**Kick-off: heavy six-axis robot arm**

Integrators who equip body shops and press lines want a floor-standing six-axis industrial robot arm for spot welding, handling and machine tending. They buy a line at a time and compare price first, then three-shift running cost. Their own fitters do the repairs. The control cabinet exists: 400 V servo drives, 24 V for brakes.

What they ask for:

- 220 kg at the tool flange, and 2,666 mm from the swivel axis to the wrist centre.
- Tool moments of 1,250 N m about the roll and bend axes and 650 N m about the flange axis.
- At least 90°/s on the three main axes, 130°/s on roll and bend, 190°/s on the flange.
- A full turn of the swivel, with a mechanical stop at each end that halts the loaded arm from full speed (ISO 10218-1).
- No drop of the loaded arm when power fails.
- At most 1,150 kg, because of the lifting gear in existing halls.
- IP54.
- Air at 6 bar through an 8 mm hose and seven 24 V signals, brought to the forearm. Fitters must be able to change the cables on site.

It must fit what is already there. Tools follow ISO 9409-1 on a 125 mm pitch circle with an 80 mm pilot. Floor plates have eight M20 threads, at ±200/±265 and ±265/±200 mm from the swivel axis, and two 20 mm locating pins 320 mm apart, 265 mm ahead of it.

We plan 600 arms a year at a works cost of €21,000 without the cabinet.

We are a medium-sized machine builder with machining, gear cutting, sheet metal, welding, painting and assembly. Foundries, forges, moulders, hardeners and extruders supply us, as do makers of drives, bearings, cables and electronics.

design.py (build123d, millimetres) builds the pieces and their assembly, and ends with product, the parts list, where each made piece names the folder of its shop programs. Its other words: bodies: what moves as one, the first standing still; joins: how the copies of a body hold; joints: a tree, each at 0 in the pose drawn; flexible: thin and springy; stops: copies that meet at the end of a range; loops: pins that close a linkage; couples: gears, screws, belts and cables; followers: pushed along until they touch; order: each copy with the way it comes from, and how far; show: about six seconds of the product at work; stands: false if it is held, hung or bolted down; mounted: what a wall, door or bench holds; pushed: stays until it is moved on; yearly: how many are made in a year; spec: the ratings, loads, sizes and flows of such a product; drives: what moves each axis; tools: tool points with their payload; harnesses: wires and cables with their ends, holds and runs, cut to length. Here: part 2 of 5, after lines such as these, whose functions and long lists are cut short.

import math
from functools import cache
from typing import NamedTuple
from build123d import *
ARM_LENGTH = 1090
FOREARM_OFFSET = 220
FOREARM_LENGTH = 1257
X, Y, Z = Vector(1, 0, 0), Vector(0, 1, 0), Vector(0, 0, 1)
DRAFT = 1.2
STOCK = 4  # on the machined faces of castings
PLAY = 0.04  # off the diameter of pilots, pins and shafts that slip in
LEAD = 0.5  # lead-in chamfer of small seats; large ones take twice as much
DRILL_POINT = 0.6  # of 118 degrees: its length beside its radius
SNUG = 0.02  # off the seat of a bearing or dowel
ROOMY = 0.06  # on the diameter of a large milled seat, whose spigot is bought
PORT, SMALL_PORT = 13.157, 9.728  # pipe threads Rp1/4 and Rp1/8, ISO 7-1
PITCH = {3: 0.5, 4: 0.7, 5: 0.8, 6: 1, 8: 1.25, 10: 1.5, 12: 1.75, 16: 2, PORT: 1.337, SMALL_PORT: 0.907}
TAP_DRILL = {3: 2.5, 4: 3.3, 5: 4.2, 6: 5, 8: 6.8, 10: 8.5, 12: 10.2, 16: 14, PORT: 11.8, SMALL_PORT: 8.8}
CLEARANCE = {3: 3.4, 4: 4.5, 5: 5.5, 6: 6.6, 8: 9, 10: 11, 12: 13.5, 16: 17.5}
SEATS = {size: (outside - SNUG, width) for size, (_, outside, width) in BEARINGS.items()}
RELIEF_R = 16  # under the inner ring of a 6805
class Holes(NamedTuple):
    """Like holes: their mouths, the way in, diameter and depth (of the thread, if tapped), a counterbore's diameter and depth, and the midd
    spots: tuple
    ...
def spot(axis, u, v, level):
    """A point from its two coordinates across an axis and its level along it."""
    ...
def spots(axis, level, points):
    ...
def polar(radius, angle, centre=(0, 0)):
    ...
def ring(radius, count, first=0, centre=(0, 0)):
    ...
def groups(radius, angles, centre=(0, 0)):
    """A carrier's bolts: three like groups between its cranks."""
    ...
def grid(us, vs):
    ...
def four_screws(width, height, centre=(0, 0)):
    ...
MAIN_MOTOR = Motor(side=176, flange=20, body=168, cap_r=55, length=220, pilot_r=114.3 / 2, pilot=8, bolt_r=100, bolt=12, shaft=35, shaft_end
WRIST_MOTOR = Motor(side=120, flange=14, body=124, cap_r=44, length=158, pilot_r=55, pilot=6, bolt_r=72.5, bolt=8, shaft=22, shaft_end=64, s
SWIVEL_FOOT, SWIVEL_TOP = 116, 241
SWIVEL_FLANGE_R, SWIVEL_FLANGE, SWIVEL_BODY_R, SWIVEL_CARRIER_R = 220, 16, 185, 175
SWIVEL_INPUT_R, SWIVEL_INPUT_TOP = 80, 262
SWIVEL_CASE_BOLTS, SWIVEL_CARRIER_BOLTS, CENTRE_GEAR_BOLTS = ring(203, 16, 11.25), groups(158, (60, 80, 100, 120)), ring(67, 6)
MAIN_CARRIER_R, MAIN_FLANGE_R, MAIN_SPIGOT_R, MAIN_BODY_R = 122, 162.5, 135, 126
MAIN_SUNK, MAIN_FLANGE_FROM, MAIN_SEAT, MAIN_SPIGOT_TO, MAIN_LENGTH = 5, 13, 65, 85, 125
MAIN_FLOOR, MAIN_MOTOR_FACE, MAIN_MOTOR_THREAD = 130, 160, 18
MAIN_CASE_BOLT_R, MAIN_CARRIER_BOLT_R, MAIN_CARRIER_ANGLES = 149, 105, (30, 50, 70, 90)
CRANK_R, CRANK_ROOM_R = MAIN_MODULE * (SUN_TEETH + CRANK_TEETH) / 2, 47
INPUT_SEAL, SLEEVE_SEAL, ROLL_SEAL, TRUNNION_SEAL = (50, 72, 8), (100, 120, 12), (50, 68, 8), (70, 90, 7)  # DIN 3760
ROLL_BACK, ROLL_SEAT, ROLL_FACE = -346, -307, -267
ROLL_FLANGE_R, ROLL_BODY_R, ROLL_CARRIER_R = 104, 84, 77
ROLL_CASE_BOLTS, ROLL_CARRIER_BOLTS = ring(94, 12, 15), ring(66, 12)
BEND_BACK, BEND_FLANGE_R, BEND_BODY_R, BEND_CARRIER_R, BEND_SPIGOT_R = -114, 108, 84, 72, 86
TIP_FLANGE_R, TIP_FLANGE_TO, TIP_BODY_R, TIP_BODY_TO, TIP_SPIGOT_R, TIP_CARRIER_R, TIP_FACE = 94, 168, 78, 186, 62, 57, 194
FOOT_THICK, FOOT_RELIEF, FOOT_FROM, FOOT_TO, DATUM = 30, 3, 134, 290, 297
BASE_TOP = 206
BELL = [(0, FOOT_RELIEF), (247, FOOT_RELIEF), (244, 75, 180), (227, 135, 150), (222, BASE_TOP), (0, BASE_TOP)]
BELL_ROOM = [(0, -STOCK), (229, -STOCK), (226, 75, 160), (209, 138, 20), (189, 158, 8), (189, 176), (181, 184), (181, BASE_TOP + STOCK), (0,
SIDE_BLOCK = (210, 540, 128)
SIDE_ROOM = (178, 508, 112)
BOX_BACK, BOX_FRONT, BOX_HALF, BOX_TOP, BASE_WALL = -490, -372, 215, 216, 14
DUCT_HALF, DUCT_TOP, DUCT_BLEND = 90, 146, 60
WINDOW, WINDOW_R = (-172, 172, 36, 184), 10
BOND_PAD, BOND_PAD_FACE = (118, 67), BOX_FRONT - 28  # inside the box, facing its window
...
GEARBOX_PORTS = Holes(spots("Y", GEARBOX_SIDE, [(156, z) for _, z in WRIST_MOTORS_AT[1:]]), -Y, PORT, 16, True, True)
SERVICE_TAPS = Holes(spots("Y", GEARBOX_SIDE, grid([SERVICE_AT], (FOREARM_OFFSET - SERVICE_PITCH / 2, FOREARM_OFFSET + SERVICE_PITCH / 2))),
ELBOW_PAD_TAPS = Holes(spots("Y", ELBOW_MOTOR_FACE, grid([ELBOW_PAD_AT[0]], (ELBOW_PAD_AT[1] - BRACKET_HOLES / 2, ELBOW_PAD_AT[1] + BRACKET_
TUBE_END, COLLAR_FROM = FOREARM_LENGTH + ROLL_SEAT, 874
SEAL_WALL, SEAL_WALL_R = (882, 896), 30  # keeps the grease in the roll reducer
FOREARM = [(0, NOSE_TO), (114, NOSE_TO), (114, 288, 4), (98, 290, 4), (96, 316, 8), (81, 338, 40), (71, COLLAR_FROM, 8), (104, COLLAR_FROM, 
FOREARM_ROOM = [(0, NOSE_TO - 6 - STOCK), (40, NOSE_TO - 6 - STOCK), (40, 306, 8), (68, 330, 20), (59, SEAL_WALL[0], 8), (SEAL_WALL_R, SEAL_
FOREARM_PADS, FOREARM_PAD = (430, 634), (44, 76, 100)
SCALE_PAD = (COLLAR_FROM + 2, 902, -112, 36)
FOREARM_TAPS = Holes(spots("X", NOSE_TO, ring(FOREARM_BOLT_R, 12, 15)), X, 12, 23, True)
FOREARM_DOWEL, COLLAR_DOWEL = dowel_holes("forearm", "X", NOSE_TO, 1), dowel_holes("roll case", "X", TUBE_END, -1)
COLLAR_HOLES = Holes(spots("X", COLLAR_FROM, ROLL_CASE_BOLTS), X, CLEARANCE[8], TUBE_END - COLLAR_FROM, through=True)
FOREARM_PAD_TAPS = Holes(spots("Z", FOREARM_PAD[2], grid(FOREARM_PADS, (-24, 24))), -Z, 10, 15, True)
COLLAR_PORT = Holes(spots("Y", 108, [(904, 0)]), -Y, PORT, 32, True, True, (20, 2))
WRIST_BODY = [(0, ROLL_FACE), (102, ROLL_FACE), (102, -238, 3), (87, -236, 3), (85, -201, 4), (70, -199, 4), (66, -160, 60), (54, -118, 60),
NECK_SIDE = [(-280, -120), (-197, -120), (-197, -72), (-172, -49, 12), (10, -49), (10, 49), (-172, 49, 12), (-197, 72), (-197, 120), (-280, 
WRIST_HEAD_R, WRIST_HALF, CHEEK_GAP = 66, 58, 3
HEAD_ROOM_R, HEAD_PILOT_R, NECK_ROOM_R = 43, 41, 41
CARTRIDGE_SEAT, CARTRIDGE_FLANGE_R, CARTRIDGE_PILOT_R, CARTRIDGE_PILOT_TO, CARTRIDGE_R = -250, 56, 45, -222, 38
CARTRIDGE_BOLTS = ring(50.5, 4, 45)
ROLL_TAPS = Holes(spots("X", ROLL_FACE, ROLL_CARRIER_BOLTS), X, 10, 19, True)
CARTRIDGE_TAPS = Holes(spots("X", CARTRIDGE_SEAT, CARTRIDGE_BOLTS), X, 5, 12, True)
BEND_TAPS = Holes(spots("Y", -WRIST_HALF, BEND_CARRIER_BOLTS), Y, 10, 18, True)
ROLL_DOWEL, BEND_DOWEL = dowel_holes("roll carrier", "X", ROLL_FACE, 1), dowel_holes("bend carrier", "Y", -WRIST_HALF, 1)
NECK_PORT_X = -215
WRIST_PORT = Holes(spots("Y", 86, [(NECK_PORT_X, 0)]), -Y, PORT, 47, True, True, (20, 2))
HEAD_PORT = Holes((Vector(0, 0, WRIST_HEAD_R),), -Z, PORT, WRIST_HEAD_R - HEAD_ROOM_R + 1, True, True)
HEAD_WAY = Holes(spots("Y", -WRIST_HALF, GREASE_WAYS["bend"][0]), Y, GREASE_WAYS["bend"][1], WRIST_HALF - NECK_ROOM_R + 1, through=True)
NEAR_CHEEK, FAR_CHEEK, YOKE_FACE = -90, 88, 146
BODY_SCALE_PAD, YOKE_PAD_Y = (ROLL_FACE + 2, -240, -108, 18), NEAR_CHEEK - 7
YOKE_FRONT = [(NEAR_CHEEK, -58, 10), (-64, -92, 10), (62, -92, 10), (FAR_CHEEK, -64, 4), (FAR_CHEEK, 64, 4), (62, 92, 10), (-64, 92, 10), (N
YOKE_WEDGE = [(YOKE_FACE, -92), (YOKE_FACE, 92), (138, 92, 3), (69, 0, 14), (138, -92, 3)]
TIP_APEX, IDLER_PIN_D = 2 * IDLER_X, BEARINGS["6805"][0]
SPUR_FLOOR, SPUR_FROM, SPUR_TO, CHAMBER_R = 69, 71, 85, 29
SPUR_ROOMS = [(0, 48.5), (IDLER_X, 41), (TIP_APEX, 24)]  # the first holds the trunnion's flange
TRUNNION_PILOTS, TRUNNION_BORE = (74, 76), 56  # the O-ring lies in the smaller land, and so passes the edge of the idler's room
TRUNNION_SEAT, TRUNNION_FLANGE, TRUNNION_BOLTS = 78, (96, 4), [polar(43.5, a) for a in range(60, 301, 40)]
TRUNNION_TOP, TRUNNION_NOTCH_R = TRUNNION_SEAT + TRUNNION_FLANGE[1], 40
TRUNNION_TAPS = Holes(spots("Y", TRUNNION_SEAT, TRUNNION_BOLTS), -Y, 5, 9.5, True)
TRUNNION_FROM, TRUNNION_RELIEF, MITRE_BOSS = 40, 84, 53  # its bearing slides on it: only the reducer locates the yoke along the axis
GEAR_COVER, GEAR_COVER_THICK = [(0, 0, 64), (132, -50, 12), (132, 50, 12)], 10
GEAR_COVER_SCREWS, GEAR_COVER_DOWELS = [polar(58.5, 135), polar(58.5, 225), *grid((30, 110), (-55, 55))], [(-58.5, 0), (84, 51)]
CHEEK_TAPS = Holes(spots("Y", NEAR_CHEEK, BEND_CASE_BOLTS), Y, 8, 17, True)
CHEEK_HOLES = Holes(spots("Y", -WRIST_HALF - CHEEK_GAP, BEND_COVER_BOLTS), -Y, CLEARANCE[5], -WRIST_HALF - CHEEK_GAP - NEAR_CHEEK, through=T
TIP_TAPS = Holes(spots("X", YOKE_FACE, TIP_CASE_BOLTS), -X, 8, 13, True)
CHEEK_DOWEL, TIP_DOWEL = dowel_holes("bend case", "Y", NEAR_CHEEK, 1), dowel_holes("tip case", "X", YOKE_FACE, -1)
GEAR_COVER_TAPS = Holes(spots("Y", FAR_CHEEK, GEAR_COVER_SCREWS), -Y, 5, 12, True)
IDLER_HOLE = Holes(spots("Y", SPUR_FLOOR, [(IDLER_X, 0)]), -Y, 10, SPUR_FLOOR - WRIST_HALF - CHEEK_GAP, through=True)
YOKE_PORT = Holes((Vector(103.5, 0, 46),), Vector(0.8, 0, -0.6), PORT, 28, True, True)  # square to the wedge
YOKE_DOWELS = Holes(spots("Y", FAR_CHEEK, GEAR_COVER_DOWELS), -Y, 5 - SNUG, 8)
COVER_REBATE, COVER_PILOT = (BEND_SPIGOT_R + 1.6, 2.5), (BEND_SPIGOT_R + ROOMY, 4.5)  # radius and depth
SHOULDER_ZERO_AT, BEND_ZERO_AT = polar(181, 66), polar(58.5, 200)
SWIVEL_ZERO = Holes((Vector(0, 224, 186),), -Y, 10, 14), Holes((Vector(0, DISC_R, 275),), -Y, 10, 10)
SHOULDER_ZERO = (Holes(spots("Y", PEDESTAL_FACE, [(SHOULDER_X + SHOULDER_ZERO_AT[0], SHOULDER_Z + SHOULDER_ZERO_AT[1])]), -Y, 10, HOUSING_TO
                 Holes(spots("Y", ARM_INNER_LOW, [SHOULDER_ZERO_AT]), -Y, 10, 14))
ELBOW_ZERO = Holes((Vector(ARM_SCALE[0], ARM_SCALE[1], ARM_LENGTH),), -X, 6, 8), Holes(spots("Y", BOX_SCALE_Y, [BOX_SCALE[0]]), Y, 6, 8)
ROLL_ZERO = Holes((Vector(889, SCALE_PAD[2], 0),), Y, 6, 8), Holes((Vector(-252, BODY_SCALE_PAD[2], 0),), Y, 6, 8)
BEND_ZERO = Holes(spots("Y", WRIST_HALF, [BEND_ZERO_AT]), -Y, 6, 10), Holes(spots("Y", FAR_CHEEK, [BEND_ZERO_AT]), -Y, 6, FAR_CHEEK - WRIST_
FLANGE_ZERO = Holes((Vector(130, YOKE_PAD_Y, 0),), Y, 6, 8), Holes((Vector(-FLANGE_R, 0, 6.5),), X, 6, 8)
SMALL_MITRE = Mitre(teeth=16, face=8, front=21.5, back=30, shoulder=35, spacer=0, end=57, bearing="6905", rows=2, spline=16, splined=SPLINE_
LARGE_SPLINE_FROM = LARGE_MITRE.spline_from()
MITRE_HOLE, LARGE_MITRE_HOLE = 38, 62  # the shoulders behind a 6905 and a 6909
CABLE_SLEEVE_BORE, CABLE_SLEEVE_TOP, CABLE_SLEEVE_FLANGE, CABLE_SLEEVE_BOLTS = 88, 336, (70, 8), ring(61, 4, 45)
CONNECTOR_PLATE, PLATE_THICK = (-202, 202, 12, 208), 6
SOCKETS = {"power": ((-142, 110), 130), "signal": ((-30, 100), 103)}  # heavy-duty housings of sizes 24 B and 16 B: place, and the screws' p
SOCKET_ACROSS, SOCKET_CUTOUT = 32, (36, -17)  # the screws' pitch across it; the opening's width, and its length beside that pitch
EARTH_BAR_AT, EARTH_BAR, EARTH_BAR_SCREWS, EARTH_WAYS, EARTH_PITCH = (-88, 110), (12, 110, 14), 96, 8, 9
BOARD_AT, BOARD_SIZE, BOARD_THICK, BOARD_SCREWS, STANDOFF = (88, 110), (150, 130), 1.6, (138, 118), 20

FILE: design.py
ENCODER_PLUGS_X, ENCODER_ROWS, SIGNAL_PLUG_AT = 26, [43 - 19 * k for k in range(6)], (36, 58)
CELL_X, HOLDER_PEGS = -3, [(2.75, 6), (49.25, -6)]  # Keystone 2460, on the side that faces the hatch
HATCH_AT, HATCH, HATCH_LID, HATCH_SCREWS = (116, 106), (68, 122, 5), (100, 140), grid((-42, 42), (-42, 0, 42))
AIR_AT, BULKHEAD_HOLE, BULKHEAD_SHANK, SOCKET_DEPTH = (-66, 168), 16.2, 16, 12
PLATE_EARTH_TAPS = Holes(spots("Z", 0, ring(EARTH_BAR_SCREWS / 2, 2, 90, EARTH_BAR_AT)), Z, 6, PLATE_THICK, True, True)
HATCH_TAPS = Holes(spots("Z", PLATE_THICK, [(HATCH_AT[0] + u, HATCH_AT[1] + v) for u, v in HATCH_SCREWS]), -Z, 5, PLATE_THICK, True, True)
STANDOFF_TAPS = Holes(spots("Z", 0, four_screws(*BOARD_SCREWS, BOARD_AT)), Z, 3, PLATE_THICK, True, True)
SOCKET_TAPS = Holes(spots("Z", PLATE_THICK, [p for at, pitch in SOCKETS.values() for p in four_screws(SOCKET_ACROSS, pitch, at)]), -Z, 4, PLATE_THICK, True, True)

# ---------------------------------------------------------------- holes of the smaller pieces and of the bought units, in their own coordinates
PLATE_DEPTH = GEARBOX_FROM - MOTOR_PLATE_FROM
WRIST_MOTOR_TAPS = Holes(spots("Z", 0, [p for at in WRIST_MOTORS_AT for p in ring(WRIST_MOTOR.bolt_r, 4, 45, at)]), Z, 8, 16, True)
MOTOR_PLATE_HOLES = Holes(spots("Z", 0, MOTOR_PLATE_SCREWS), Z, CLEARANCE[6], PLATE_DEPTH, through=True, seat=(11, 7))
MOTOR_PLATE_PINS = Holes(spots("Z", PLATE_DEPTH, MOTOR_PLATE_DOWELS), -Z, 8 + SNUG, 12)
GEAR_COVER_HOLES = Holes(spots("Y", FAR_CHEEK, GEAR_COVER_SCREWS), Y, CLEARANCE[5], GEAR_COVER_THICK, through=True)
GEAR_COVER_ZERO = Holes(spots("Y", FAR_CHEEK, [BEND_ZERO_AT]), Y, CLEARANCE[6], GEAR_COVER_THICK, through=True)
GEAR_COVER_PINS = Holes(spots("Y", FAR_CHEEK, GEAR_COVER_DOWELS), Y, 5 + SNUG, GEAR_COVER_THICK, through=True)
GEAR_COVER_PORTS = Holes(spots("Y", FAR_CHEEK + GEAR_COVER_THICK, grid((-26, 86), [0])), -Y, PORT, GEAR_COVER_THICK, True, True)
END_WASHER, WIDE_WASHER, LOCK_WASHER = (30, 3), (6.4, 17, 3), (6.4, 11, 0.7)
VALVE_LENGTH, DRAIN_MOUTH = 16, Holes((Vector(0, 0, DRAIN_LENGTH),), -Z, PORT, 12, True)
SUNK = {"swivel carrier": 19, "main case": 13, "wrist carrier": 15, "bend case": 9, "tip case": 8, "tip carrier": 12}  # the reducers' counterbores
O_RINGS = {  # the spigot's radius, the cord, and the groove's level
    "Main motor": (MAIN_MOTOR.pilot_r, 2, -MAIN_MOTOR.pilot / 2), "Wrist motor": (WRIST_MOTOR.pilot_r, 2, -WRIST_MOTOR.pilot / 2),
    "Swivel reducer": (SWIVEL_BODY_R, 3, BASE_TOP - 10), "Main reducer": (MAIN_SPIGOT_R, 3, (MAIN_SEAT + MAIN_SPIGOT_TO) / 2),
    "Roll reducer": (ROLL_BODY_R, 3, (ROLL_BACK + 3 + ROLL_SEAT) / 2), "Bend reducer": (BEND_BODY_R, 3, (WRIST_HALF + CHEEK_GAP + 1 - NEAR_CHEEK) / 2),
    "Flange reducer": (TIP_SPIGOT_R, 1.5, YOKE_FACE - 2.5), "Cable sleeve": (SLEEVE_SEAL[0] / 2, 2, SWIVEL_FOOT + 40), "Wrist cover": (COVER_REBATE[0], 2, COVER_REBATE[1] / 2),
    "Trunnion": (TRUNNION_PILOTS[0] / 2, 2, (WRIST_HALF + CHEEK_GAP + SPUR_FLOOR) / 2)}
CLAMP_BORE = 38  # for the conduit
CARTRIDGE_HOLES = Holes(spots("Z", CARTRIDGE_SEAT - 8, CARTRIDGE_BOLTS), Z, CLEARANCE[5], 8, through=True)
CARTRIDGE_WAYS = [Holes(spots("X", side * CARTRIDGE_R, [(0, NECK_PORT_X)]), -side * X, 10, CARTRIDGE_R - LARGE_MITRE_HOLE / 2 + 1, through=True) for side in (-1, 1)]
TRUNNION_HOLES = Holes(spots("Z", TRUNNION_TOP, TRUNNION_BOLTS), -Z, CLEARANCE[5], TRUNNION_FLANGE[1], through=True)
CLAMP_HOLES = Holes(spots("Z", CLAMP_SIZE[2], grid([0], (-CLAMP_PITCH / 2, CLAMP_PITCH / 2))), -Z, CLEARANCE[6], CLAMP_SIZE[2], through=True)
CENTRE_WEB = 280
CENTRE_GEAR_HOLES = Holes(spots("Z", CENTRE_WEB, CENTRE_GEAR_BOLTS), -Z, CLEARANCE[8], CENTRE_WEB - SWIVEL_INPUT_TOP, through=True)
CABLE_SLEEVE_HOLES = Holes(spots("Z", SWIVEL_FOOT - CABLE_SLEEVE_FLANGE[1], CABLE_SLEEVE_BOLTS), Z, CLEARANCE[6], CABLE_SLEEVE_FLANGE[1], through=True)
TOP_PIN_LENGTH, TOP_PIN_STEP = [y - LUG_FACE + PIN_HEAD_GAP for y in (PIN_END, SPRING_Y - THRUST_GAP / 2)]
TOP_PIN_TAP = Holes(spots("Z", TOP_PIN_LENGTH, [(0, 0)]), -Z, 12, 24, True)
SWIVEL_INPUT_TAPS = Holes(spots("Z", SWIVEL_INPUT_TOP, CENTRE_GEAR_BOLTS), -Z, 8, 16, True)
SWIVEL_CARRIER_TAPS = Holes(spots("Z", SWIVEL_FOOT, CABLE_SLEEVE_BOLTS), Z, 6, 12, True)
MAIN_CARRIER_TAPS = Holes(spots("Z", 0, groups(MAIN_CARRIER_BOLT_R, MAIN_CARRIER_ANGLES)), Z, 16, 30, True)
ROLL_CASE_TAPS = Holes(spots("Z", ROLL_SEAT, ROLL_CASE_BOLTS), Z, 8, 18, True)
BEND_INPUT_TAP = Holes(spots("Z", LARGE_SPLINE_FROM + 1, [(0, 0)]), Z, 6, 15, True)
TIP_INPUT_TAP = Holes(spots("Z", SMALL_MITRE.front + 1.5, [(0, 0)]), Z, 6, 15, True)


# ---------------------------------------------------------------- the flat joints of the grease chambers and of the connector box
class FaceSeal(NamedTuple):
    """An O-ring in a face: the face's axis and level, the way into the metal, and the circles (u, v, radius) that the cord runs round."""
    axis: str
    level: float
    way: int
    circles: list
    centre: tuple = (0, 0)


def nook(a, b, radius):
    """The hollow that leads a belt from one circle to the next."""
    apart, near, far = math.dist(a[:2], b[:2]), a[2] + radius + 0.5, b[2] + radius + 0.5
    angle = math.atan2(b[1] - a[1], b[0] - a[0]) - math.acos((near ** 2 + apart ** 2 - far ** 2) / (2 * near * apart))
    return *polar(near, math.degrees(angle), a[:2]), -radius


FACE_CORD, GROOVE_WIDTH, GROOVE_DEPTH, GROOVE_LAND = 2.5, 3, 2, 3.5  # squeezed by a fifth; the land runs from a room's edge to the groove's middle
WHEEL_LOOP = (*FOREARM_AT, WHEEL_ROOM_R + GROOVE_LAND)
GEARBOX_LOOPS, GEARBOX_NOOKS = [WHEEL_LOOP] + [(*at, r + GROOVE_LAND) for at, r in zip(WRIST_MOTORS_AT, PINION_ROOMS)][::-1], (10, 20, 45, 10)
HUB_SEALS = [FaceSeal("Y", face, -1, [(*at, CRANK_ROOM_R + GROOVE_LAND) for at in ring(CRANK_R, 3)], (0, z)) for z, face, _ in HUBS.values()]
WINDOW_CORNERS = [(WINDOW[i] + WINDOW_R * (-1) ** i, WINDOW[j] + WINDOW_R * (-1) ** j) for i, j in ((0, 2), (1, 2), (1, 3), (0, 3))]
FACE_SEALS = {  # each runs outside the bolts whose heads lie in the grease, and inside those whose heads lie in the air
    "Swivel carrier": FaceSeal("Z", SWIVEL_TOP, 1, [(0, 0, GEAR_ROOM_R + GROOVE_LAND)]), "Main carrier": HUB_SEALS[0],
    "Motor plate": FaceSeal("Z", PLATE_DEPTH, -1, [circle for a, b, r in zip(GEARBOX_LOOPS, GEARBOX_LOOPS[1:] + GEARBOX_LOOPS, GEARBOX_NOOKS) for circle in (a, nook(a, b, r))]),
    "Forearm": FaceSeal("X", NOSE_TO, 1, [(0, 0, 80)]), "Roll carrier": FaceSeal("X", ROLL_FACE, 1, [(0, 0, ROLL_CARRIER_R - 3)]),
    "Bend carrier": FaceSeal("Y", -WRIST_HALF, 1, [(0, 0, WRIST_HEAD_R - 5)]), "Flange carrier": FaceSeal("Z", 0, 1, [(0, 0, TIP_CARRIER_R - 3)]),
    "Gear cover": FaceSeal("Y", FAR_CHEEK, 1, [(x, 0, r + GROOVE_LAND) for x, r in SPUR_ROOMS + SPUR_ROOMS[1:2]]),
    "Connector plate": FaceSeal("X", BOX_BACK, 1, [(*at, WINDOW_R + GROOVE_LAND + 1) for at in WINDOW_CORNERS])}


# ================================================================ features
def plane(axis, level):
    """The sketch plane across an axis; its two coordinates are those of spot()."""
    return {"X": Plane.YZ.offset(level), "Y": Plane.XZ.offset(-level), "Z": Plane.XY.offset(level)}[axis]


def facing(origin, z_dir, x_dir=None, spin=0):
    return Plane(origin=origin, x_dir=x_dir, z_dir=z_dir).location * Rot(0, 0, spin)


def outline(corners):
    """A sketch through corners (u, v), or (u, v, radius) where one is rounded."""
    points = [Vector(c[:2]) for c in corners]
    bends = []
    for before, corner, after, given in zip(points[-1:] + points, points, points[1:] + points, corners):
        if len(given) == 2:
            bends.append([corner])
            continue
        back, on = (before - corner).normalized(), (after - corner).normalized()
        half = math.acos(back.dot(on)) / 2
        run, rise = given[2] / math.tan(half), given[2] / math.sin(half) - given[2]
        bends.append([corner + back * run, corner + (back + on).normalized() * rise, corner + on * run])
    return joined(bends)


def belt(circles, inset=0):
    """A sketch like a belt laid anticlockwise round circles (u, v, radius); a negative radius makes a hollow."""
    wheels = [((u, v), r - inset) for u, v, r in circles]
    leave = [math.degrees(math.atan2(b[1] - a[1], b[0] - a[0]) - math.acos((r - s) / math.dist(a, b))) for (a, r), (b, s) in zip(wheels, wheels[1:] + wheels)]
    bends = []
    for (centre, r), start, end in zip(wheels, leave[-1:] + leave, leave):
        wrap = (end - start) % 360 if r > 0 else -((start - end) % 360)
        bends.append([Vector(polar(r, start + wrap * k / 2, centre)) for k in range(3)])
    return joined(bends)


def joined(bends):
    """A sketch of corners and three-point arcs, with straight lines from each to the next."""
    edges = []
    for bend, following in zip(bends, bends[1:] + bends):
        if len(bend) == 3:
            edges.append(Edge.make_three_point_arc(*bend))
        if (bend[-1] - following[0]).length > 1e-6:
            edges.append(Edge.make_line(bend[-1], following[0]))
    face = Face(Wire(edges))
    return face if face.normal_at().Z > 0 else -face


def oblong(u0, u1, v0, v1, radius=0):
    return outline([(u, v, radius) if radius else (u, v) for u, v in ((u0, v0), (u1, v0), (u1, v1), (u0, v1))])


def pad(centre, width, height, radius=0):
    return oblong(centre[0] - width / 2, centre[0] + width / 2, centre[1] - height / 2, centre[1] + height / 2, radius)


def curved_bar(inner, outer, angle, beyond=0, radius=0):
    """A piece of a ring, symmetric about +u; each end is parallel to the ray at the angle, and lies so far beyond it."""
    bar = joined([[Vector(polar(r, way * k * (angle + math.degrees(math.asin(beyond / r))))) for k in (-1, 0, 1)] for r, way in ((outer, 1), (inner, -1))])
    return bar.fillet_2d(radius, bar.vertices()) if radius else bar


def disc(radius, centre=(0, 0)):
    with BuildSketch() as sketch:
        with Locations(centre):
            Circle(radius)
    return sketch.face()


def slab(axis, sketch, start, end, draft=0, edge=0, mode=Mode.ADD):
    """Extrudes a sketch along an axis; it narrows by the draft, and the rim of its far end is rounded by edge."""
    way = spot(axis, 0, 0, math.copysign(1, end - start))
    face = plane(axis, start) * sketch
    with BuildPart() as part:
        extrude(face if face.normal_at().dot(way) > 0 else -face, amount=abs(end - start), taper=draft)
        if edge:
            fillet(part.faces().sort_by(Axis((0, 0, 0), way))[-1].edges(), edge)
    return merged(part.part, mode)


def block(x0, x1, y0, y1, z0, z1, radius=0, draft=0, edge=0, mode=Mode.ADD):
    return slab("Z", oblong(x0, x1, y0, y1, radius), z0, z1, draft, edge, mode)


def turn(axis, profile, centre=(0, 0), mode=Mode.ADD):
    """Revolves a profile of (radius, level) corners about an axis through centre."""
    with BuildPart() as part:
        revolve(Plane.XZ * outline(profile), Axis.Z)
    return merged(facing(spot(axis, *centre, 0), spot(axis, 0, 0, 1), spot(axis, *polar(1, 101), 0)) * part.part, mode)


def bore(axis, steps, centre=(0, 0)):
    """Cuts a stepped bore: (radius, level) corners, closed along the axis."""
    turn(axis, [(0, steps[0][1]), *steps, (0, steps[-1][1])], centre, Mode.SUBTRACT)


def pilot_seat(axis, radius, mouth, floor, centre=(0, 0), lead=1):
    """Cuts the seat of a bought unit's spigot, with its lead-in."""
    r = radius + ROOMY / 2
    bore(axis, [(r + lead, mouth), (r, mouth + math.copysign(lead, floor - mouth)), (r, floor)], centre)


def seal_line(seal, inset=0):
    (*centre, radius), *others = seal.circles
    return (belt(seal.circles, inset) if others else disc(radius - inset, tuple(centre))).outer_wire()


def seal_groove(seal):
    groove = Pos(*seal.centre) * Face(seal_line(seal, -GROOVE_WIDTH / 2), [seal_line(seal, GROOVE_WIDTH / 2)])
    slab(seal.axis, groove, seal.level, seal.level + seal.way * GROOVE_DEPTH, mode=Mode.SUBTRACT)


def merged(solid, mode):
    if mode != Mode.PRIVATE:
        add(solid, mode=mode)
    return solid


def drill_depth(holes):
    """How deep the drill's full diameter goes."""
    return holes.depth + 3 * PITCH[holes.d] if holes.tapped and not holes.through else holes.depth


def drill(*patterns):
    """Cuts patterns of holes; blind ones end in the drill's point."""
    tools = []
    for holes in patterns:
        r, core = holes.d / 2, (TAP_DRILL[holes.d] if holes.tapped else holes.d) / 2
        mouth = [(holes.seat[0] / 2, -1), (holes.seat[0] / 2, holes.seat[1]), (r, holes.seat[1])] if holes.seat else [(r, -1)]
        deep = drill_depth(holes)
        foot = [(0, deep)] if holes.through else [(core, holes.depth), (core, deep)] * holes.tapped + [(0, deep + DRILL_POINT * core)]
        tool = turn("Z", [(0, -1), *mouth, (r, holes.depth), *foot], mode=Mode.PRIVATE)
        tools += [facing(at, holes.along) * tool for at in holes.spots]
    add(tools, mode=Mode.SUBTRACT)


def edges_between(part, first):
    """The edges at which a face that passes the test meets one that doesn't."""
    inside, outside = set(), set()
    for face in part.faces():
        (inside if first(face) else outside).update(face.edges())
    return list(inside & outside)


def bumper_seats(axis):
    """Where an axis's two bumpers stand: on the turning frame, or on the lower arm's lug."""
    if axis == "shoulder":
        return [facing(spot("Y", *centre, SHOULDER_STOP_Y), spot("Y", *polar(1, angle), 0), Y) for centre, angle in SHOULDER_STOPS]
    middle, outward = polar(STOP_R, STOP_LUG_ANGLE, (0, ARM_LENGTH)), spot("Y", *polar(1, STOP_LUG_ANGLE), 0)
    return [facing(spot("Y", *polar(STOP_LUG[1] / 2, angle, middle), STOP_Y), spot("Y", *polar(1, angle), 0), outward) for angle in (STOP_LUG_ANGLE - 90, STOP_LUG_ANGLE + 90)]


def bumper_taps(axis):
    return [Holes(tuple((seat * Pos(*at)).position for at in ring(BUMPER_PITCH / 2, 2)), -seat.z_axis.direction, 6, 13, True) for seat in bumper_seats(axis)]


# ================================================================ castings
def base_plan():
    """The foot plate: four feet with their datum pads, and a short tongue under the duct."""
    side = SIDE_BLOCK[1] / 2 - 2
    half = [(249, FOOT_FROM, 6), (DATUM, FOOT_FROM, 6), (DATUM, 197, 6), (FOOT_TO, 204, 6), (FOOT_TO, FOOT_TO, 12), (204, FOOT_TO, 6), (197, DATUM, 6), (FOOT_FROM, DATUM, 6), (FOOT_FROM, side, 6)]
    half += [(-x, y, r) for x, y, r in half[:3:-1]] + [(-FOOT_TO, FOOT_FROM, 6), (-FOOT_TO - 40, DUCT_HALF - 10, 6)]
    return outline(half + [(x, -y, r) for x, y, r in reversed(half)])


@cache
def base_skin():
    duct = [(-150, DUCT_HALF, 10), (BOX_FRONT - 4, DUCT_HALF, DUCT_BLEND), (BOX_FRONT - 4, BOX_HALF - 40, 10), (BOX_FRONT - 40, BOX_HALF - 40, 10)]
    with BuildPart() as skin:
        slab("Z", base_plan(), FOOT_RELIEF, FOOT_THICK, DRAFT, 3)
        turn("Z", BELL)
        slab("Z", pad((0, 0), *SIDE_BLOCK[:2], 10), FOOT_RELIEF, SIDE_BLOCK[2], DRAFT, 5)
        block(BOX_BACK - STOCK - 5, BOX_FRONT, -BOX_HALF, BOX_HALF, FOOT_RELIEF, BOX_TOP, 12, DRAFT, 6)
        slab("Z", outline(duct + [(x, -y, r) for x, y, r in reversed(duct)]), FOOT_RELIEF, DUCT_TOP, DRAFT, 5)
        block(*EARTH_PAD[:2], -BOX_HALF - EARTH_PAD[2] - 1, -BOX_HALF + 12, FOOT_RELIEF, EARTH_PAD[3], 6, DRAFT, 3)
        block(*STOP_PAD, DUCT_TOP - 2, STOP_BLOCK[4], 4, DRAFT)
        add(base_feet(0))
    return skin.part


def base_feet(sole):
    """The four soles, down to a level."""
    with BuildPart() as feet:
        slab("Z", base_plan(), sole, FOOT_RELIEF)
        block(-FOOT_FROM - 6, FOOT_FROM + 6, -400, 400, sole, FOOT_RELIEF, mode=Mode.SUBTRACT)
        block(-400, 400, -FOOT_FROM - 6, FOOT_FROM + 6, sole, FOOT_RELIEF, mode=Mode.SUBTRACT)
    return feet.part


@cache
def base_room():
    with BuildPart() as room:
        turn("Z", BELL_ROOM)
        slab("Z", pad((0, 0), *SIDE_ROOM[:2], 10), -STOCK, SIDE_ROOM[2], edge=6)
        block(BOX_BACK + BASE_WALL, BOX_FRONT - BASE_WALL - 2, -BOX_HALF + BASE_WALL + 2, BOX_HALF - BASE_WALL - 2, FOOT_RELIEF + BASE_WALL, BOX_TOP - BASE_WALL + 2, 5, edge=3)
        slab("X", oblong(-DUCT_HALF + BASE_WALL + 2, DUCT_HALF - BASE_WALL - 2, FOOT_RELIEF + BASE_WALL, DUCT_TOP - BASE_WALL - 4, 8), BOX_FRONT - 30, -150)
        slab("X", oblong(*WINDOW, WINDOW_R), BOX_BACK - 12, BOX_BACK + 30)
        slab("Y", oblong(STOP_PAD[0], PARTITION[1], STOP_BLOCK[4] - 39, DUCT_TOP, 8), -DUCT_HALF, DUCT_HALF, mode=Mode.SUBTRACT)
        block(*PARTITION, -DUCT_HALF, DUCT_HALF, FOOT_RELIEF, DUCT_TOP, mode=Mode.SUBTRACT)
        slab("X", disc(PARTITION_HOLE / 2, GLAND_AT), *PARTITION)
        slab("X", pad(BOND_PAD, 44, 70, 8), BOX_FRONT, BOND_PAD_FACE, edge=3, mode=Mode.SUBTRACT)
    return room.part

def make_base():
    with BuildPart() as base:
        add(base_skin())
        add(base_room(), mode=Mode.SUBTRACT)
        block(BOX_BACK - 20, BOX_BACK, -300, 300, 0, 300, mode=Mode.SUBTRACT)
        pilot_seat("Z", SWIVEL_BODY_R, BASE_TOP, BASE_TOP - 30)
        block(*STOP_BLOCK, mode=Mode.SUBTRACT)
        seal_groove(FACE_SEALS["Connector plate"])
        drill(FLOOR_HOLES, LOCATING_HOLES, BASE_EYES, BASE_TAPS, BASE_DOWEL, PLATE_TAPS, EARTH_TAP, BOND_TAP, GLAND_TAPS, STOP_BLOCK_TAPS, STOP_PAD_DOWELS, DRAIN_HOLE, SWIVEL_ZERO[0])
    return base.part


def reducer_room(face, centre=(0, 0), mode=Mode.ADD):
    """The cored room of a main reducer, whose carrier's face lies at y = face, and the hole for its input gear."""
    rough = MAIN_SPIGOT_R - STOCK
    profile = [(0, MAIN_SEAT - 8), (rough, MAIN_SEAT - 8), (rough, MAIN_FLOOR, 5), (30, MAIN_FLOOR), (30, MAIN_MOTOR_FACE + 8), (0, MAIN_MOTOR_FACE + 8)]
    return turn("Y", [(r, face + h, *rest) for r, h, *rest in profile], centre, mode)


def reducer_seats(face, centre=(0, 0)):
    """Cuts the seats of a main reducer, of its motor and of the input gear's seal."""
    floor = face + MAIN_MOTOR_FACE - MAIN_MOTOR.pilot - 1
    pilot_seat("Y", MAIN_SPIGOT_R, face + MAIN_SEAT, face + MAIN_SPIGOT_TO + 2, centre)
    pilot_seat("Y", MAIN_MOTOR.pilot_r, face + MAIN_MOTOR_FACE, floor, centre)
    bore("Y", [(INPUT_SEAL[1] / 2, floor), (INPUT_SEAL[1] / 2, floor - 1 - INPUT_SEAL[2])], centre)


def tapered(sections, radius, mode=Mode.ADD):
    """Lofts through level outlines, each given as (z, corners)."""
    with BuildPart() as part:
        loft([plane("Z", z) * outline([(*c, radius) for c in corners]) for z, corners in sections], ruled=True)
    merged(part.part, mode)


def dog_track(inset=0):
    return curved_bar(DOG_TRACK[0] + inset, DOG_TRACK[1] - inset, CRUSH_ANGLE + DOG_TRAVEL, CRUSH_TUBE[2] / 2 - inset, TRACK_CORNER)


def rail_rebate():
    return curved_bar(RAIL[0] - 0.5, RAIL[1] + 4, RAIL_ANGLE + 3, 0, TRACK_CORNER)


def abutments(stock=0, mode=Mode.ADD):
    """The two walls across the disc's hollow that end the dog's track."""
    with BuildSketch(mode=Mode.PRIVATE) as walls:
        for beyond, way in ((ABUTMENT_THICK, Mode.ADD), (-stock, Mode.SUBTRACT)):
            add(curved_bar(*DOG_TRACK, CRUSH_ANGLE + DOG_TRAVEL, CRUSH_TUBE[2] / 2 + beyond), mode=way)
    return [slab("Z", wall, ABUTMENT_FROM, DOG_ROOF, mode=mode) for wall in walls.faces()]


def swivel_motor_pad():
    return Pos(*SWIVEL_MOTOR_AT) * Rot(0, 0, SWIVEL_MOTOR_ANGLE) * pad((0, 0), MOTOR_PAD, MOTOR_PAD, 24)


@cache
def frame_skin():
    with BuildPart() as skin:
        turn("Z", [(0, DISC_FROM), (DISC_R, DISC_FROM, 3), (DISC_R - 1, DISC_TO, 5), (DECK_R + 2, DISC_TO, 8), (DECK_R, DECK_TOP, 8), (0, DECK_TOP)])
        slab("Y", disc(HOUSING_R, SHOULDER), HOUSING_FROM, HOUSING_TO, edge=8)
        slab("Y", outline(PEDESTAL), HOUSING_FROM + STOCK + 1, PEDESTAL_FACE, edge=4)
        slab("Y", outline(HOUSING_LUG), HOUSING_FROM + STOCK + 1, PEDESTAL_FACE, edge=4)
        tapered([(DISC_TO - 8, CHIN_FOOT), (CHIN_KNEE_Z, CHIN_KNEE), (CHIN_TOP, CHIN_HEAD)], 6)
        tapered([(DECK_TOP - 8, CHIN_POCKET_FOOT), (CHIN_TOP + 1, CHIN_POCKET_HEAD)], 10, Mode.SUBTRACT)
        block(*CHIN_BLOCK, 5, edge=3)
        slab("Y", outline(CHIN_RAMP), HOUSING_FROM + 12, CHIN_RAMP_Y, edge=4)
        slab("Y", outline(SIDE_WALL), SIDE_WALL_Y[1], SIDE_WALL_Y[0], edge=4)
        block(99, 117, SIDE_WALL_Y[0] + 6, HOUSING_FROM + 12, 300, CROSS_WALL_TOP)
        # The seats of the shoulder's bumpers
        across, along, height = BUMPERS["shoulder"]
        sides = SHOULDER_STOP_Y - across / 2 - 3, SHOULDER_STOP_Y + across / 2 + 1
        for (centre, angle), under in zip(SHOULDER_STOPS, SEAT_BRACKETS):
            seat = [polar(along / 2 + 2, angle + side, centre) for side in (-90, 90)]
            slab("Y", outline(seat + [polar(height, angle, at) for at in seat[::-1]]), *sides, mode=Mode.SUBTRACT)
            slab("Y", outline(seat + under), *sides)
        slab("Y", outline(BACK_STRUT), *BACK_STRUT_Y)
        # The fork of the gas spring on its platform, and the bare pad beside it.
        slab("Z", outline(PLATFORM), *PLATFORM_Z, edge=3)
        block(*PLATFORM_PAD, 4, edge=2)
        block(*EAR_FOOT, 4)
        tapered(PLATFORM_RIB, 8)
        for side in (-1, 1):
            slab("Y", outline(EAR), SPRING_Y + side * FORK_GAP / 2, SPRING_Y + side * (FORK_GAP / 2 + EAR_THICK))
            slab("Y", disc(EAR_BOSS_R, ANCHOR), SPRING_Y + side * FORK_GAP / 2, SPRING_Y + side * (THRUST_GAP / 2 - STOCK))
        slab("Z", swivel_motor_pad(), DISC_TO - 14, SWIVEL_MOTOR_FACE)
        slab("Z", pad(POST_AT, *POST_SIZE, 8), DECK_TOP - 10, POST_TOP, edge=3)
        with BuildPart(mode=Mode.SUBTRACT):
            turn("Z", DISC_HOLLOW)
            slab("Z", disc(48, SWIVEL_MOTOR_AT), DISC_FROM - 2, DISC_TO, mode=Mode.SUBTRACT)
            abutments(STOCK, Mode.SUBTRACT)
    return skin.part


@cache
def frame_room():
    with BuildPart() as room:
        slab("Y", outline(PEDESTAL_ROOM), HOUSING_FROM + STOCK + 1 + PEDESTAL_WALL, PEDESTAL_FACE - PEDESTAL_WALL, edge=6)
        slab("Y", disc(HOUSING_R, SHOULDER), HOUSING_FROM, HOUSING_TO, mode=Mode.SUBTRACT)
        for centre in PEDESTAL_CORE_HOLES:
            slab("Y", disc(CORE_PLUG_D / 2 - 3, centre), PEDESTAL_FACE - PEDESTAL_WALL - 8, PEDESTAL_FACE + 2)
        turn("Z", [(0, DISC_FROM - 8), (GEAR_ROOM_R, DISC_FROM - 8), (GEAR_ROOM_R, GEAR_ROOM_TOP, 6), (54, GEAR_ROOM_TOP), (54, DECK_TOP + 8), (0, DECK_TOP + 8)])
        turn("Z", [(0, PINION_FLOOR), (39, PINION_FLOOR, 3), (39, 296, 4), (53, 300, 4), (53, SWIVEL_MOTOR_FACE + 8), (0, SWIVEL_MOTOR_FACE + 8)], SWIVEL_MOTOR_AT)
        reducer_room(SHOULDER_FACE, SHOULDER)
    return room.part


def make_turning_frame():
    (outside, width), pin = SEATS["6805"], (PIN_D + SNUG) / 2
    with BuildPart() as frame:
        add(frame_skin())
        add(frame_room(), mode=Mode.SUBTRACT)
        reducer_seats(SHOULDER_FACE, SHOULDER)
        pilot_seat("Z", SWIVEL_CARRIER_R, DISC_FROM, SWIVEL_TOP)
        seal_groove(FACE_SEALS["Swivel carrier"])
        bore("Z", [(ACCESS_D / 2, DISC_FROM), (ACCESS_D / 2, DECK_TOP)], ACCESS_AT)
        bore("Z", [(SLEEVE_SEAL[1] / 2, GEAR_ROOM_TOP), (SLEEVE_SEAL[1] / 2, SLEEVE_SEAL_TOP)])
        for centre in PEDESTAL_CORE_HOLES:
            bore("Y", [(CORE_PLUG_D / 2, PEDESTAL_FACE), (CORE_PLUG_D / 2, PEDESTAL_FACE - INNER_PLUG_DEPTH)], centre)
        pilot_seat("Z", MAIN_MOTOR.pilot_r, SWIVEL_MOTOR_FACE, SWIVEL_MOTOR_FACE - MAIN_MOTOR.pilot - 1, SWIVEL_MOTOR_AT)
        bore("Z", [(outside / 2, PINION_FLOOR), (outside / 2, PINION_FLOOR - width), (RELIEF_R, PINION_FLOOR - width), (RELIEF_R, PINION_FLOOR - width - 2)], SWIVEL_MOTOR_AT)
        slab("Y", disc(EAR_BOSS_R + 1, ANCHOR), SPRING_Y - THRUST_GAP / 2, SPRING_Y + THRUST_GAP / 2, mode=Mode.SUBTRACT)
        bore("Y", [(pin + 1, EAR_FACE), (pin, EAR_FACE + 1), (pin, EAR_FACE + 2 * EAR_THICK + FORK_GAP)], ANCHOR)
        slab("Z", dog_track(), DISC_FROM, DOG_ROOF, mode=Mode.SUBTRACT)
        slab("Z", rail_rebate(), DISC_FROM, DOG_FLOOR, mode=Mode.SUBTRACT)
        drill(SHOULDER_TAPS, SHOULDER_MOTOR_TAPS, SHOULDER_PORTS, SWIVEL_TAPS, SWIVEL_MOTOR_TAPS, SWIVEL_PORTS, KEEPER_HOLES, POST_TAPS)
        drill(SWIVEL_DOWEL, SHOULDER_DOWEL, RAIL_TAPS, DOG_TAPS, *FRAME_EYES, *bumper_taps("shoulder"), SWIVEL_ZERO[1], SHOULDER_ZERO[0])
    return frame.part


def stop_lug(grow=0):
    return Pos(0, ARM_LENGTH) * Rot(0, 0, STOP_LUG_ANGLE) * pad((STOP_R + 2, 0), STOP_LUG[0] + 1.5 * grow, STOP_LUG[1] + 2 * grow, 3 + grow)


def lug_blend():
    """The hollow that leads the arm's flank into the lug."""
    flank = (*ARM_OUTLINE[1][:2], ARM_OUTLINE[1][2] - 4)
    *centre, _ = nook((*ARM_PIN, LUG_R - 1), flank, LUG_BLEND)
    toward = [(Vector(at) - Vector(centre)).normalized() for at in (ARM_PIN, flank[:2])]
    arc = [Vector(centre) + way.normalized() * LUG_BLEND for way in (toward[0], toward[0] + toward[1], toward[1])]
    return joined([arc, [Vector(ARM_PIN)]])


@cache
def arm_skin():
    with BuildPart() as skin:
        # The bowed outline, drafted both ways from the parting and trimmed to the side profile.
        slab("Y", belt(ARM_OUTLINE), ARM_PARTING, 0, DRAFT)
        slab("Y", belt(ARM_OUTLINE), ARM_PARTING, ARM_OUTER_HIGH - 10, DRAFT)
        slab("X", outline(ARM_SIDE), -300, 300, mode=Mode.INTERSECT)
        fillet(edges_between(skin.part, lambda face: abs(face.normal_at().Y) > 0.5), 8)
        # The arch over the gas spring, and the forked lug of its pin.
        slab("Y", outline(ARCH), HUB_FACE, ARM_OUTER_HIGH, mode=Mode.SUBTRACT)
        slab("Y", disc(LUG_R, ARM_PIN), HUB_FACE + 12, LUG_FACE, edge=8)
        slab("Y", lug_blend(), HUB_FACE + 10, ARM_OUTER_LOW + 9)
        slab("X", outline(LUG_GUSSET), *LUG_GUSSET_X)
        slab("Y", outline(LUG_SLOT), SPRING_Y - FORK_GAP / 2, SPRING_Y + FORK_GAP / 2, mode=Mode.SUBTRACT)
        # The long recess with its oval and four pads.
        with BuildPart(mode=Mode.SUBTRACT):
            slab("Y", outline(RECESS), ARM_OUTER_HIGH - 2, ARM_OUTER_LOW + 2, 5)
            slab("X", outline([*RECESS_FLOOR, (-340, RECESS_FLOOR[1][1]), (-340, RECESS_FLOOR[0][1])]), -300, 300, mode=Mode.INTERSECT)
            slab("Y", disc(RECESS_MARGIN, (0, ARM_LENGTH)), ARM_OUTER_LOW, ARM_OUTER_HIGH - 4, 5, mode=Mode.SUBTRACT)
        slab("Y", belt(RECESS_OVAL), ARM_OUTER_HIGH + 10, recess_floor(RECESS_OVAL[0][1]) + 4, 5, mode=Mode.SUBTRACT)
        for x, z in RECESS_PADS:
            slab("Y", pad((x, z), *RECESS_PAD[:2], 4), recess_floor(z) + 2, recess_floor(z) - RECESS_PAD[2], 5, 2)
        for name, (z, face, outer) in HUBS.items():
            hub_pocket(z, face, outer, SHOULDER_POCKET_R if name == "shoulder" else POCKET_R, RIM_BOSSES[name])
        for way in (-1, 1):
            slab("Y", pad((ARM_SCALE[0] - 8, ARM_LENGTH), 16, ARM_SCALE_PAD[0], 3), ARM_PARTING, ARM_SCALE[1] + way * ARM_SCALE_PAD[1] / 2, DRAFT, 2)
        # On the inner face: the elbow's stop lug on its plinth, the core's bosses and the pad of the cable bracket
        slab("Y", stop_lug(STOCK), ARM_INNER_HIGH - 4, LUG_FROM, DRAFT)
        slab("Y", stop_lug(), LUG_FROM, LUG_TO)
        for centre, face in zip(CORE_HOLES, INNER_BOSSES):
            slab("Y", disc(INNER_BOSS_R, centre), face - 26, face, 3, 3)
        slab("Y", pad(ARM_PAD_AT, 60, 70, 10), ARM_PAD_FACE - 34, ARM_PAD_FACE, 3, 3)
    return skin.part


def recess_floor(z):
    (y0, z0), (y1, z1) = RECESS_FLOOR
    return y0 + (y1 - y0) * (z - z0) / (z1 - z0)


def hub_pocket(z, face, outer, radius, bosses):
    """Cuts a hub's pocket down to the web that the carrier's bolts bear on; a boss in the middle carries the cover."""
    web, cover = face - HUB_WEB, face - HUB_COVER
    ledge = [(POCKET_R - 1, cover + 1), (POCKET_R - 0.5, cover - HUB_COVER_THICK), (radius, cover - HUB_COVER_THICK)] if radius > POCKET_R else []
    with BuildPart() as pocket:
        turn("Y", [(0, cover), (HUB_BOSS_R, cover, 3), (HUB_BOSS_R + 2, web, 8), (POCKET_R - 2, web, 8), *ledge, (radius + 2, outer - 4), (0, outer - 4)], (0, z))
        for angle in bosses:
            slab("Y", disc(RIM_BOSS_R, polar(radius - 2, angle, (0, z))), cover - HUB_COVER_THICK - 1, outer - 5, DRAFT, mode=Mode.SUBTRACT)
            slab("Y", disc(RIM_BOSS_R + 1.1, polar(radius - 2, angle, (0, z))), web + 1, cover - HUB_COVER_THICK - 1, DRAFT, mode=Mode.SUBTRACT)
    add(pocket.part, mode=Mode.SUBTRACT)


def hub_room(z, face, mode=Mode.SUBTRACT):
    return turn("Y", [(0, face + 12), (HUB_ROOM_R + 3, face + 12), (HUB_ROOM_R, face - HUB_ROOM, 6), (0, face - HUB_ROOM)], (0, z), mode)


@cache
def arm_room():
    inner = [(y - ARM_WALL - 1, z, *r) for y, z, *r in ARM_SIDE[2:4]]
    side = [(ARM_INNER_LOW - ARM_WALL - 14, 104), (ARM_INNER_LOW - ARM_WALL - 14, 384, 200), *inner, (inner[1][0], 1000), (recess_floor(1000) + ARM_WALL + 2, 1000), (recess_floor(274) + ARM_WALL + 2, 274, 10), (HUB_FACE + 22, 274, 10), (HUB_FACE + 22, 104)]
    with BuildPart() as room:
        slab("Y", belt(ARM_OUTLINE, ARM_WALL + 2), 0, ARM_OUTER_HIGH)
        slab("X", outline(side), -300, 300, mode=Mode.INTERSECT)
        for centre, radius in (((0, 0), HUB_R + 6), ((0, ARM_LENGTH), HEAD_R + 2)):
            slab("Y", disc(radius, centre), 0, ARM_OUTER_HIGH, mode=Mode.SUBTRACT)
        slab("Y", outline(LEG_ROOM), HUB_FACE + 30, ARM_OUTER_LOW + ARM_WALL + 5, edge=5)
        block(-80, -10, ARM_OUTER_HIGH, HUB_FACE + 22, 250, 300, mode=Mode.SUBTRACT)
        slab("Y", stop_lug(30), ARM_INNER_HIGH + 10, ARM_INNER_HIGH - 28, edge=8, mode=Mode.SUBTRACT)
        for centre, face in zip(CORE_HOLES, INNER_BOSSES):
            slab("Y", disc(CORE_PLUG_D / 2 - 3, centre), face + 2, ARM_OUTER_HIGH - 2)
    return room.part


def make_lower_arm():
    shoulder, pin, seat = (TOP_PIN_SHOULDER + SNUG) / 2, (PIN_D + SNUG) / 2, COLLAR_SEAT_D / 2
    with BuildPart() as arm:
        add(arm_skin())
        add(arm_room(), mode=Mode.SUBTRACT)
        for (z, face, _), seal in zip(HUBS.values(), HUB_SEALS):
            hub_room(z, face)
            pilot_seat("Y", MAIN_CARRIER_R, face + MAIN_SUNK, face, (0, z))
            seal_groove(seal)
        for (x, z), face in zip(CORE_HOLES, INNER_BOSSES):
            bore("Y", [(CORE_PLUG_D / 2, ARM_OUTER_HIGH), (CORE_PLUG_D / 2, plug_seat(z))], (x, z))
            bore("Y", [(CORE_PLUG_D / 2, face), (CORE_PLUG_D / 2, face - INNER_PLUG_DEPTH)], (x, z))
        turn("Y", [(0, LUG_FACE), (shoulder + 1, LUG_FACE), (shoulder, LUG_FACE + 1), (shoulder, SPRING_Y), (seat, SPRING_Y),
                   (seat, COLLAR_SEAT), (pin, COLLAR_SEAT + DRILL_POINT * (seat - pin)), (pin, PIN_FLOOR), (0, PIN_FLOOR + DRILL_POINT * PIN_D / 2)], ARM_PIN, Mode.SUBTRACT)
        drill(*HUB_HOLES, *HUB_COVER_TAPS, *HUB_PORT_TAPS, PIN_SCREW_HOLE, ARM_CLAMP_TAPS, ARM_PAD_TAPS, *HUB_DOWELS, *bumper_taps("elbow"), ARM_EYE, SHOULDER_ZERO[1], ELBOW_ZERO[0])
    return arm.part


def plug_seat(z):
    return round(recess_floor(z)) + 12


@cache
def elbow_skin():
    with BuildPart() as skin:
        slab("Y", outline(BUTTRESS), *BUTTRESS_Y)
        slab("X", disc(WHEEL_ROOM_R, FOREARM_AT), -MAIN_FLANGE_R, GEARBOX_FROM, mode=Mode.SUBTRACT)
        fillet([edge for edge in edges_between(skin.part, lambda face: face.normal_at().Y > 0.1) if edge.center().Z > BUTTRESS[0][1] + 1], 3)
        slab("Y", disc(MAIN_FLANGE_R + 3 + BUTTRESS_FILLET), ELBOW_FACE, ELBOW_SEAT, edge=BUTTRESS_FILLET, mode=Mode.SUBTRACT)
        slab("Z", outline(BUTTRESS_RUNOUT), 0, FOREARM_OFFSET, mode=Mode.SUBTRACT)
        slab("X", oblong(*ELBOW_BOX[2:], 5), ELBOW_BOX[1], ELBOW_BOX[0], edge=4)
        slab("X", outline(GEARBOX), GEARBOX_FROM, GEARBOX_TO, edge=5)
        slab("X", outline(MOTOR_PLATE), GEARBOX_FROM, GEARBOX_RIM, edge=4)
        turn("X", NOSE, FOREARM_AT)
        block(*TOP_PAD[:4], 300, TOP_PAD[4], 6, edge=2)
        slab("Y", outline(SIDE_WEB), SIDE_WEB_Y[1], SIDE_WEB_Y[0], edge=3)
        slab("Y", outline(SIDE_PAD), SIDE_WEB_Y[1] - 1, SIDE_PAD_Y, edge=3)
        for face, root in zip(STOP_FACES, (ELBOW_BOX[2] + 8, SIDE_WEB_Y[1] - 0.5)):
            slab("Y", outline(face), root, STOP_FACE_Y, edge=2)
        slab("Y", pad(*BOX_SCALE, 4), ELBOW_BOX[2] + 2, BOX_SCALE_Y, edge=1)
        slab("Y", disc(MAIN_FLANGE_R + 3), ELBOW_FACE, ELBOW_SEAT, mode=Mode.SUBTRACT)
        turn("Y", ELBOW_HOUSING)
        slab("Y", pad(ELBOW_PAD_AT, 50, 64, 8), ELBOW_MOTOR_FACE, ELBOW_MOTOR_FACE - 26, edge=5)
    return skin.part


@cache
def elbow_room():
    x0, x1, y0, y1, z0, z1 = ELBOW_BOX
    with BuildPart() as room:
        slab("X", oblong(y0 + ELBOW_WALL, y1 - ELBOW_WALL, z0 + ELBOW_WALL, z1 - ELBOW_ROOF, 6), x1 + 8, x0 + ELBOW_WALL, edge=5)
        for centre in LID_SCREWS:
            slab("X", disc(11, centre), x0, x1 + 8, mode=Mode.SUBTRACT)
        turn("Y", [(0, y0), (176, y0), (176, -70, 8), (146, -40, 8), (146, ELBOW_MOTOR_FACE, 10), (0, ELBOW_MOTOR_FACE)], mode=Mode.SUBTRACT)
        slab("X", disc(WHEEL_ROOM_R, FOREARM_AT), GEARBOX_FROM - 8, GEARBOX_FLOOR)
        for centre, radius in zip(WRIST_MOTORS_AT, PINION_ROOMS):
            slab("X", disc(radius, centre), GEARBOX_FROM - 8, GEARBOX_FLOOR + 1, edge=4)
        turn("X", NOSE_ROOM, FOREARM_AT)
        block(*TOP_PAD[:4], 302, TOP_PAD[4], mode=Mode.SUBTRACT)
        slab("X", disc(36, FOREARM_AT), GEARBOX_FLOOR - 1, NOSE_TO + 8)
        reducer_room(ELBOW_FACE)
    return room.part

def make_elbow_frame():
    outside, width = SEATS["6812"]
    with BuildPart() as frame:
        add(elbow_skin())
        add(elbow_room(), mode=Mode.SUBTRACT)
        reducer_seats(ELBOW_FACE)
        bore("X", [(outside / 2, GEARBOX_FLOOR), (outside / 2, GEARBOX_FLOOR + width)], FOREARM_AT)
        bore("X", [(outside / 2 + LEAD, NOSE_SEAT), (outside / 2, NOSE_SEAT - LEAD), (outside / 2, NOSE_SEAT - width)], FOREARM_AT)
        bore("X", [(FOREARM_PILOT_R + 1, NOSE_TO), (FOREARM_PILOT_R, NOSE_TO - 1), (FOREARM_PILOT_R, NOSE_SEAT)], FOREARM_AT)
        drill(ELBOW_TAPS, ELBOW_MOTOR_TAPS, ELBOW_PORTS, MOTOR_PLATE_TAPS, GEARBOX_DOWELS, FOREARM_HOLES, LID_TAPS, TOP_PAD_TAPS, GEARBOX_PORTS, SERVICE_TAPS, ELBOW_PAD_TAPS, ELBOW_DOWEL, NOSE_DOWEL, ELBOW_ZERO[1])
    return frame.part


def zero_pad(x0, x1, y, half):
    """The pad for a zeroing scale on the side of a round casting, drafted both ways from the parting."""
    for way in (-1, 1):
        block(x0, x1, y, y + 30, 0, way * half, 4, 2, 2)


@cache
def forearm_skin():
    with BuildPart() as skin:
        turn("X", FOREARM)
        for x in FOREARM_PADS:
            slab("Z", pad((x, 0), FOREARM_PAD[0] + 6, FOREARM_PAD[1] + 6, 10), 50, FOREARM_PAD[2], 3, 3)
        zero_pad(*SCALE_PAD)
    return skin.part


def make_forearm_tube():
    r = FOREARM_PILOT_R - PLAY / 2
    with BuildPart() as tube:
        add(forearm_skin())
        turn("X", [(0, NOSE_TO - 6), (r - 1, NOSE_TO - 6), (r, NOSE_TO - 5), (r, NOSE_TO), (0, NOSE_TO)])
        turn("X", FOREARM_ROOM, mode=Mode.SUBTRACT)
        pilot_seat("X", ROLL_BODY_R, TUBE_END, FOREARM_LENGTH + ROLL_BACK - 1)
        bore("X", [(ROLL_SEAL[1] / 2 + 1, SEAL_WALL[1]), (ROLL_SEAL[1] / 2, SEAL_WALL[1] - 1), (ROLL_SEAL[1] / 2, SEAL_WALL[1] - 1 - ROLL_SEAL[2])])
        seal_groove(FACE_SEALS["Forearm"])
        drill(FOREARM_TAPS, COLLAR_HOLES, FOREARM_PAD_TAPS, COLLAR_PORT, FOREARM_DOWEL, COLLAR_DOWEL, ROLL_ZERO[0])
    return tube.part


@cache
def wrist_skin():
    with BuildPart() as skin:
        turn("X", WRIST_BODY)
        slab("Y", outline(NECK_SIDE), -120, 120, mode=Mode.INTERSECT)
        slab("Y", disc(WRIST_HEAD_R), -WRIST_HALF, WRIST_HALF)
        zero_pad(*BODY_SCALE_PAD)
    return skin.part


@cache
def wrist_room():
    with BuildPart() as room:
        slab("X", disc(NECK_ROOM_R), ROLL_FACE - 8, -14)
        turn("Y", [(0, -WRIST_HALF - 8), (HEAD_PILOT_R - STOCK, -WRIST_HALF - 8), (HEAD_PILOT_R - STOCK, -46), (HEAD_ROOM_R, -40), (HEAD_ROOM_R, SMALL_MITRE.back + 1, 5), (0, SMALL_MITRE.back + 1)])
    return room.part


def mitre_seat(mouth, centre=(0, 0)):
    """Cuts the seat of a small mitre gear's two bearings, from y = mouth down to a shoulder."""
    r = SEATS[SMALL_MITRE.bearing][0] / 2
    bore("Y", [(r + LEAD, mouth), (r, mouth - LEAD), (r, SMALL_MITRE.shoulder), (MITRE_HOLE / 2, SMALL_MITRE.shoulder), (MITRE_HOLE / 2, SMALL_MITRE.back)], centre)


def make_wrist_body():
    r = SEATS["6814"][0] / 2
    with BuildPart() as body:
        add(wrist_skin())
        add(wrist_room(), mode=Mode.SUBTRACT)
        seal_groove(FACE_SEALS["Roll carrier"])
        seal_groove(FACE_SEALS["Bend carrier"])
        pilot_seat("X", CARTRIDGE_FLANGE_R, ROLL_FACE, CARTRIDGE_SEAT)
        bore("X", [(CARTRIDGE_PILOT_R, CARTRIDGE_SEAT), (CARTRIDGE_PILOT_R, CARTRIDGE_PILOT_TO + 1)])
        bore("Y", [(HEAD_PILOT_R + LEAD, -WRIST_HALF), (HEAD_PILOT_R, -WRIST_HALF + LEAD), (HEAD_PILOT_R, -40)])
        mitre_seat(WRIST_HALF)
        turn("Y", [(MITRE_BOSS / 2, WRIST_HALF), (r + LEAD, WRIST_HALF), (r, WRIST_HALF - LEAD), (r, TRUNNION_FROM),
                   (TRUNNION_RELIEF / 2, TRUNNION_FROM), (TRUNNION_RELIEF / 2, TRUNNION_FROM - 1), (MITRE_BOSS / 2, TRUNNION_FROM - 1)], mode=Mode.SUBTRACT)
        drill(ROLL_TAPS, CARTRIDGE_TAPS, BEND_TAPS, WRIST_PORT, HEAD_PORT, HEAD_WAY, ROLL_DOWEL, BEND_DOWEL, ROLL_ZERO[1], BEND_ZERO[0])
    return body.part


@cache
def yoke_skin():
    inner = WRIST_HALF + CHEEK_GAP
    with BuildPart() as skin:
        slab("Y", outline(YOKE_WEDGE), -inner, inner)
        slab("Y", belt([(0, 0, WRIST_HEAD_R), (YOKE_FACE + 10, -88, 8), (YOKE_FACE + 10, 88, 8)]), inner, FAR_CHEEK)
        slab("Y", oblong(0, YOKE_FACE, -92, 92), -inner, NEAR_CHEEK)
        slab("X", outline(YOKE_FRONT), -100, YOKE_FACE, mode=Mode.INTERSECT)
        slab("Y", disc(BEND_FLANGE_R), NEAR_CHEEK, -inner)
        slab("Y", oblong(118, 143, -22, 22, 4), NEAR_CHEEK + 2, YOKE_PAD_Y, 3, 2)
    return skin.part


def yoke_room():
    with BuildPart() as room:
        slab("Y", belt([(TIP_APEX, 0, CHAMBER_R), (YOKE_FACE + 10, 0, CHAMBER_R + 0.5)]), -CHAMBER_R, SMALL_MITRE.back + 1)
        slab("Y", disc(BEND_BODY_R - STOCK), NEAR_CHEEK - 8, -WRIST_HALF - CHEEK_GAP)
    return room.part


def make_wrist_yoke():
    inner = WRIST_HALF + CHEEK_GAP
    with BuildPart() as yoke:
        add(yoke_skin())
        add(yoke_room(), mode=Mode.SUBTRACT)
        pilot_seat("Y", BEND_BODY_R, NEAR_CHEEK, -inner + 1)
        pilot_seat("X", TIP_SPIGOT_R, YOKE_FACE, YOKE_FACE - 6, lead=LEAD)
        for x, radius in SPUR_ROOMS:
            slab("Y", disc(radius, (x, 0)), FAR_CHEEK, SPUR_FLOOR if x else TRUNNION_SEAT, mode=Mode.SUBTRACT)
        small, large = [d / 2 for d in TRUNNION_PILOTS]
        bore("Y", [(large + LEAD, TRUNNION_SEAT), (large, TRUNNION_SEAT - LEAD), (large, SPUR_FLOOR), (small + LEAD, SPUR_FLOOR), (small, SPUR_FLOOR - LEAD), (small, inner)])
        mitre_seat(SPUR_FLOOR, (TIP_APEX, 0))
        drill(CHEEK_TAPS, CHEEK_HOLES, TRUNNION_TAPS, TIP_TAPS, GEAR_COVER_TAPS, YOKE_DOWELS, IDLER_HOLE, YOKE_PORT, CHEEK_DOWEL, TIP_DOWEL, BEND_ZERO[1], FLANGE_ZERO[0])
    return yoke.part
